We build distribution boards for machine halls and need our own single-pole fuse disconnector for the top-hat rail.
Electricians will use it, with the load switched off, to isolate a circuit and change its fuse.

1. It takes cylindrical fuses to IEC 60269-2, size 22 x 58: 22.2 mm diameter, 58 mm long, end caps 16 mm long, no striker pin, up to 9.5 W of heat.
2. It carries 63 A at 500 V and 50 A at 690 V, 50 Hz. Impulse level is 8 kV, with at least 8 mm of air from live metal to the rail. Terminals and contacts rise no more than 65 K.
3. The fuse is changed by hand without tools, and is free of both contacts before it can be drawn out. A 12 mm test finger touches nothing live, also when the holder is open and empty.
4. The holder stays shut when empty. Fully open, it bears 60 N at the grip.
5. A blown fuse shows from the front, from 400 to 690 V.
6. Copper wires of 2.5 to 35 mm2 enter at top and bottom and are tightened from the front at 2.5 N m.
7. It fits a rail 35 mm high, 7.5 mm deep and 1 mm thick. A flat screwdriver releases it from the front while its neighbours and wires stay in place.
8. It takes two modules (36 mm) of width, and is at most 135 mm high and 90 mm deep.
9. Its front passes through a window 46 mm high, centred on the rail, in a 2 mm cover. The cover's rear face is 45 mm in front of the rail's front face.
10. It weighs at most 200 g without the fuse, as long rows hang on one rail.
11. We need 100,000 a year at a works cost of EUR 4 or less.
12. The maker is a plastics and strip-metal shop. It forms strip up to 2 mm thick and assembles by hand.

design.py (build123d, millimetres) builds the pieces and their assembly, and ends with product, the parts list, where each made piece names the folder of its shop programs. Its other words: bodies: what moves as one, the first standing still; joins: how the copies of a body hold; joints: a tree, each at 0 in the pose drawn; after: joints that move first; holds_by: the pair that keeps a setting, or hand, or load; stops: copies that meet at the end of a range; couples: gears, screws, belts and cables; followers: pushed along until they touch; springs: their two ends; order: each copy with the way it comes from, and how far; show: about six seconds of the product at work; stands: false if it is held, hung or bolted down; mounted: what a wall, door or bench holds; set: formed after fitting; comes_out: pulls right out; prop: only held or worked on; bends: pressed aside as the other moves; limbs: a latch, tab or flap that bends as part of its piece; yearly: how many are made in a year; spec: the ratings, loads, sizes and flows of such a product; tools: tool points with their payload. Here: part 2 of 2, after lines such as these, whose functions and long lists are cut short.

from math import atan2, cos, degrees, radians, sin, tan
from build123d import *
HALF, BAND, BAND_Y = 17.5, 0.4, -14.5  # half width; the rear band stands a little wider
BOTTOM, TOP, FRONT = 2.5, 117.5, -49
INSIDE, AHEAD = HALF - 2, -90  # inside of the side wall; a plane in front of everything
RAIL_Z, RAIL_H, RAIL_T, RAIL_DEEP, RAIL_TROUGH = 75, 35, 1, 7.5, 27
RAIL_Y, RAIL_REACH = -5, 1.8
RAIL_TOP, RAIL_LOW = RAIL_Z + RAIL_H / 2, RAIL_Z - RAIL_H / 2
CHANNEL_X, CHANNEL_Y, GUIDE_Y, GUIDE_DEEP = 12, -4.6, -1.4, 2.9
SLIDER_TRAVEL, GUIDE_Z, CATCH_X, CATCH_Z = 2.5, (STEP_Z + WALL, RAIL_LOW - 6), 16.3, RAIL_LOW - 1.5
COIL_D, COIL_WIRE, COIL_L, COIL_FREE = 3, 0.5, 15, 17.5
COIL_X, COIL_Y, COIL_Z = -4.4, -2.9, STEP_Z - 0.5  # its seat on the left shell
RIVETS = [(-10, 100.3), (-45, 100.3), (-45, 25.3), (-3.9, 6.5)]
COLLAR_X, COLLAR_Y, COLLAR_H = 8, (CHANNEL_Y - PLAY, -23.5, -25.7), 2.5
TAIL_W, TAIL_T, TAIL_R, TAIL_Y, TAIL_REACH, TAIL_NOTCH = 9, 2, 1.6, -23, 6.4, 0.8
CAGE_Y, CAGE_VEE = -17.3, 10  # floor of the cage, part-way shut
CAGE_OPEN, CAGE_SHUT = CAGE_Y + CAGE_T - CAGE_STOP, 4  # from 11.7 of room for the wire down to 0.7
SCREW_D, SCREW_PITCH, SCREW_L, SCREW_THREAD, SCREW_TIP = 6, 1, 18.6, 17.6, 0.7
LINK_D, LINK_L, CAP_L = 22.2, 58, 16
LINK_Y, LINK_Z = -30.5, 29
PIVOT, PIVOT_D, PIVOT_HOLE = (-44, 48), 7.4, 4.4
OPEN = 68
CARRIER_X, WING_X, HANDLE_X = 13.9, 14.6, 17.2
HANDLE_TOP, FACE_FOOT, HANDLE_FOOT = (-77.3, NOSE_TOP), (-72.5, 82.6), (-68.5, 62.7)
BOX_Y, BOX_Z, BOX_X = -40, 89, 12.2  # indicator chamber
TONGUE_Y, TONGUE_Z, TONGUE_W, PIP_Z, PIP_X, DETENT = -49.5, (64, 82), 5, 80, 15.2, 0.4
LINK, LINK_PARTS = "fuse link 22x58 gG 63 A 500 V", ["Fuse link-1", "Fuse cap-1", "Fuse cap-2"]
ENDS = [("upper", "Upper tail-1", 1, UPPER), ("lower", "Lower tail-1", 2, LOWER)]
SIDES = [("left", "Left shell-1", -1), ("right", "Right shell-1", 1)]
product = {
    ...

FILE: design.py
    "joints": [
        # Two pips hold it shut, and so do the clips when a link is in; its weight holds it open.
        {"name": "tilt", "type": "hinge", "on": "housing", "moves": "carrier", "at": [0, *PIVOT], "axis": [1, 0, 0], "range": [0, OPEN], "holds_by": ["Carrier-1", "Left shell-1"]},
        # The link lies on the carrier's floor; both contacts rub on it, each on whichever cap or tube is passing
        {"name": "link", "type": "slide", "on": "carrier", "moves": "link", "at": [0, LINK_Y, LINK_Z], "axis": [0, 0, 1], "range": [0, LINK_L + 4], "comes_out": True, "holds_by": ["Upper contact-1", "Fuse cap-2"], "after": {"tilt": OPEN}},
        {"name": "release", "type": "slide", "on": "housing", "moves": "slider", "at": [0, COIL_Y, RAIL_LOW], "axis": [0, 0, -1], "range": [0, SLIDER_TRAVEL]},
        *[{"name": f"{end} screw", "type": "hinge", "on": "housing", "moves": f"{end} screw", "at": [x, TAIL_Y, z], "axis": [0, 1, 0],
           "range": [360 * CAGE_OPEN / SCREW_PITCH, 360 * CAGE_SHUT / SCREW_PITCH]} for end, _, _, (x, z) in ENDS],
        *[{"name": f"{end} cage", "type": "slide", "on": "housing", "moves": f"{end} cage", "at": [x, CAGE_Y, z], "axis": [0, -1, 0],
           "range": [CAGE_OPEN, CAGE_SHUT]} for end, _, _, (x, z) in ENDS],
    ],
    "couples": [{"follows": f"{end} cage", "drive": f"{end} screw", "ratio": SCREW_PITCH / 360, "between": [f"Cage nut-{n}", f"Terminal screw-{n}"]} for end, _, n, _ in ENDS],
    "limbs": [{"name": f"{name} detent", "of": "Carrier-1", "at": [s * (BOX_X + CARRIER_X) / 2, TONGUE_Y, TONGUE_Z[0]], "axis": [0, -s, 0], "range": [0, 2.5],
               "box": [[min(s * (BOX_X - 0.5), s * INSIDE), TONGUE_Y - TONGUE_W / 2 - 0.5, TONGUE_Z[0]], [max(s * (BOX_X - 0.5), s * INSIDE), TONGUE_Y + TONGUE_W / 2 + 0.5, TONGUE_Z[1] + 0.5]]}
              for name, _, s in SIDES],
    "followers": [{"joint": f"{name} detent", "between": [f"{name} detent", copy], "toward": -1} for name, copy, _ in SIDES],
    "stops": [
        {"joint": "tilt", "at": 0, "between": ["Handle-1", "Left shell-1"]},
        {"joint": "tilt", "at": OPEN, "between": ["Carrier-1", "Left shell-1"]},
        {"joint": "link", "at": 0, "between": ["Fuse cap-2", "Carrier-1"]},
        {"joint": "release", "at": 0, "between": ["Rail slider-1", "Left shell-1"]},
        {"joint": "release", "at": SLIDER_TRAVEL, "between": ["Rail slider-1", "Left shell-1"]},
        *[{"joint": f"{end} cage", "at": CAGE_OPEN, "between": [f"Terminal cage-{n}", "Left shell-1"]} for end, _, n, _ in ENDS],
        *[{"joint": f"{end} cage", "at": CAGE_SHUT, "between": [f"Terminal cage-{n}", bar]} for end, bar, n, _ in ENDS],
    ],
    "bends": [*[[f"Fuse clip-{n}", f"Fuse cap-{n}"] for _, _, n, _ in ENDS], *[[leaf, part] for leaf in ("Upper contact-1", "Lower contact-1") for part in LINK_PARTS]],
    "springs": [{"copy": "Slider spring-1", "from": ["housing", [COIL_X, COIL_Y, COIL_Z]], "to": ["slider", [COIL_X, COIL_Y, COIL_Z + COIL_L]]}],
    "order": [
        *[{"group": f"{end} cage", "steps": [{"put": [f"Terminal cage-{n}"]}, {"put": [f"Cage nut-{n}"], "from": [0, -1, 0], "travel": 10}]} for end, _, n, _ in ENDS],
        *[{"group": f"{end} pole", "steps": [
            {"put": [bar]},
            {"put": [f"Fuse clip-{n}"], "from": back, "travel": 30},
            {"put": [f"Clip spring-{n}"], "from": back, "travel": 30},
            {"put": [f"@{end} cage"], "from": out, "travel": 20},
            {"put": [f"Terminal screw-{n}"], "from": [0, -1, 0], "travel": 25},
        ]} for (end, bar, n, _), back, out in zip(ENDS, ([0, 1, 0], [0, 0, -1]), ([0, 0, 1], [0, 0, -1]))],
        {"group": "indicator", "steps": [{"put": ["Indicator board-1"]}, {"put": ["Upper contact-1", "Lower contact-1"], "from": [0, 1, 0], "travel": 10}]},
        {"group": "carrier", "steps": [
            {"put": ["Carrier-1"]},
            {"put": ["@indicator"], "from": [0, 0, 1], "travel": 60},
            {"put": LINK_PARTS, "from": [0, 0, 1], "travel": 70},  # a dummy in the factory; the user loads the link with the carrier open
        ]},
        {"group": "works", "steps": [
            {"put": ["@carrier"]},
            {"put": ["@upper pole"], "path": [[0, 0, 30]]},
            {"put": ["@lower pole"], "from": [0, 0, -1], "travel": 25},
        ]},
        {"group": "catch", "steps": [{"put": ["Rail slider-1"]}, {"put": ["Slider spring-1"], "from": [0, -1, 0], "travel": 10}]},
        {"put": ["Left shell-1"]},
        {"put": ["@works"], "from": [1, 0, 0], "travel": 45},
        {"put": ["@catch"], "from": [1, 0, 0], "travel": 45},
        {"put": ["Right shell-1"], "from": [1, 0, 0], "travel": 30},
        {"put": [f"Rivet-{n + 1}" for n in range(len(RIVETS))], "from": [-1, 0, 0], "travel": 30},
        {"group": "handle", "steps": [{"put": ["Handle-1"]}, {"put": ["Lens-1"], "from": [0, 1, 0], "travel": 15}]},
        {"put": ["@handle"], "from": [0, -1, 0], "travel": 35},
        {"put": ["DIN rail-1"], "from": [1, 0, 0], "travel": 90},  # the user hooks the body on from the front and the slider snaps
    ],
    "show": [
        {"light": True, "seconds": 1},
        {"light": False, "seconds": 0.3},
        {"move": {"tilt": OPEN}, "seconds": 1.2},
        {"move": {"link": LINK_L}, "seconds": 1.2},
        {"move": {"link": 0}, "seconds": 1.2},
        {"move": {"tilt": 0}, "seconds": 1.2},
    ],
    "stands": False,
    "mounted": ["DIN rail-1"],
    "spec": {
        "mates": [["Left shell-1", "DIN foot", [-(CHANNEL_X + HALF) / 2, RAIL_Y, RAIL_Z], [0, -1, 0]], ["Fuse clip-1", "holder 22x58"]],
        "swap": {"pull": [0, -sin(radians(OPEN)), cos(radians(OPEN))], "grip": "Fuse cap-1", "release": "tilt", "live": False, "tools": False},
        "volts": 500, "amps": 63, "hz": 50, "ip": 20,  # also rated 50 A at 690 V
        "ka": 100, "bil_kv": 8, "watts_lost": 9.5,
        "size": [2 * (HALF + BAND), -HANDLE_TOP[0], TOP + COLLAR_H], "grams": 160,  # without link and rail
        "work": [{"drive": f"{end} screw", "by": "hand", "out": f"{end} cage", "travel": CAGE_SHUT - CAGE_OPEN} for end, _, _, _ in ENDS],
        "loads": [{"joint": "tilt", "newtons": 60}, *[{"joint": f"{end} screw", "newton_metres": 2.5} for end, _, _, _ in ENDS]],
    },
}
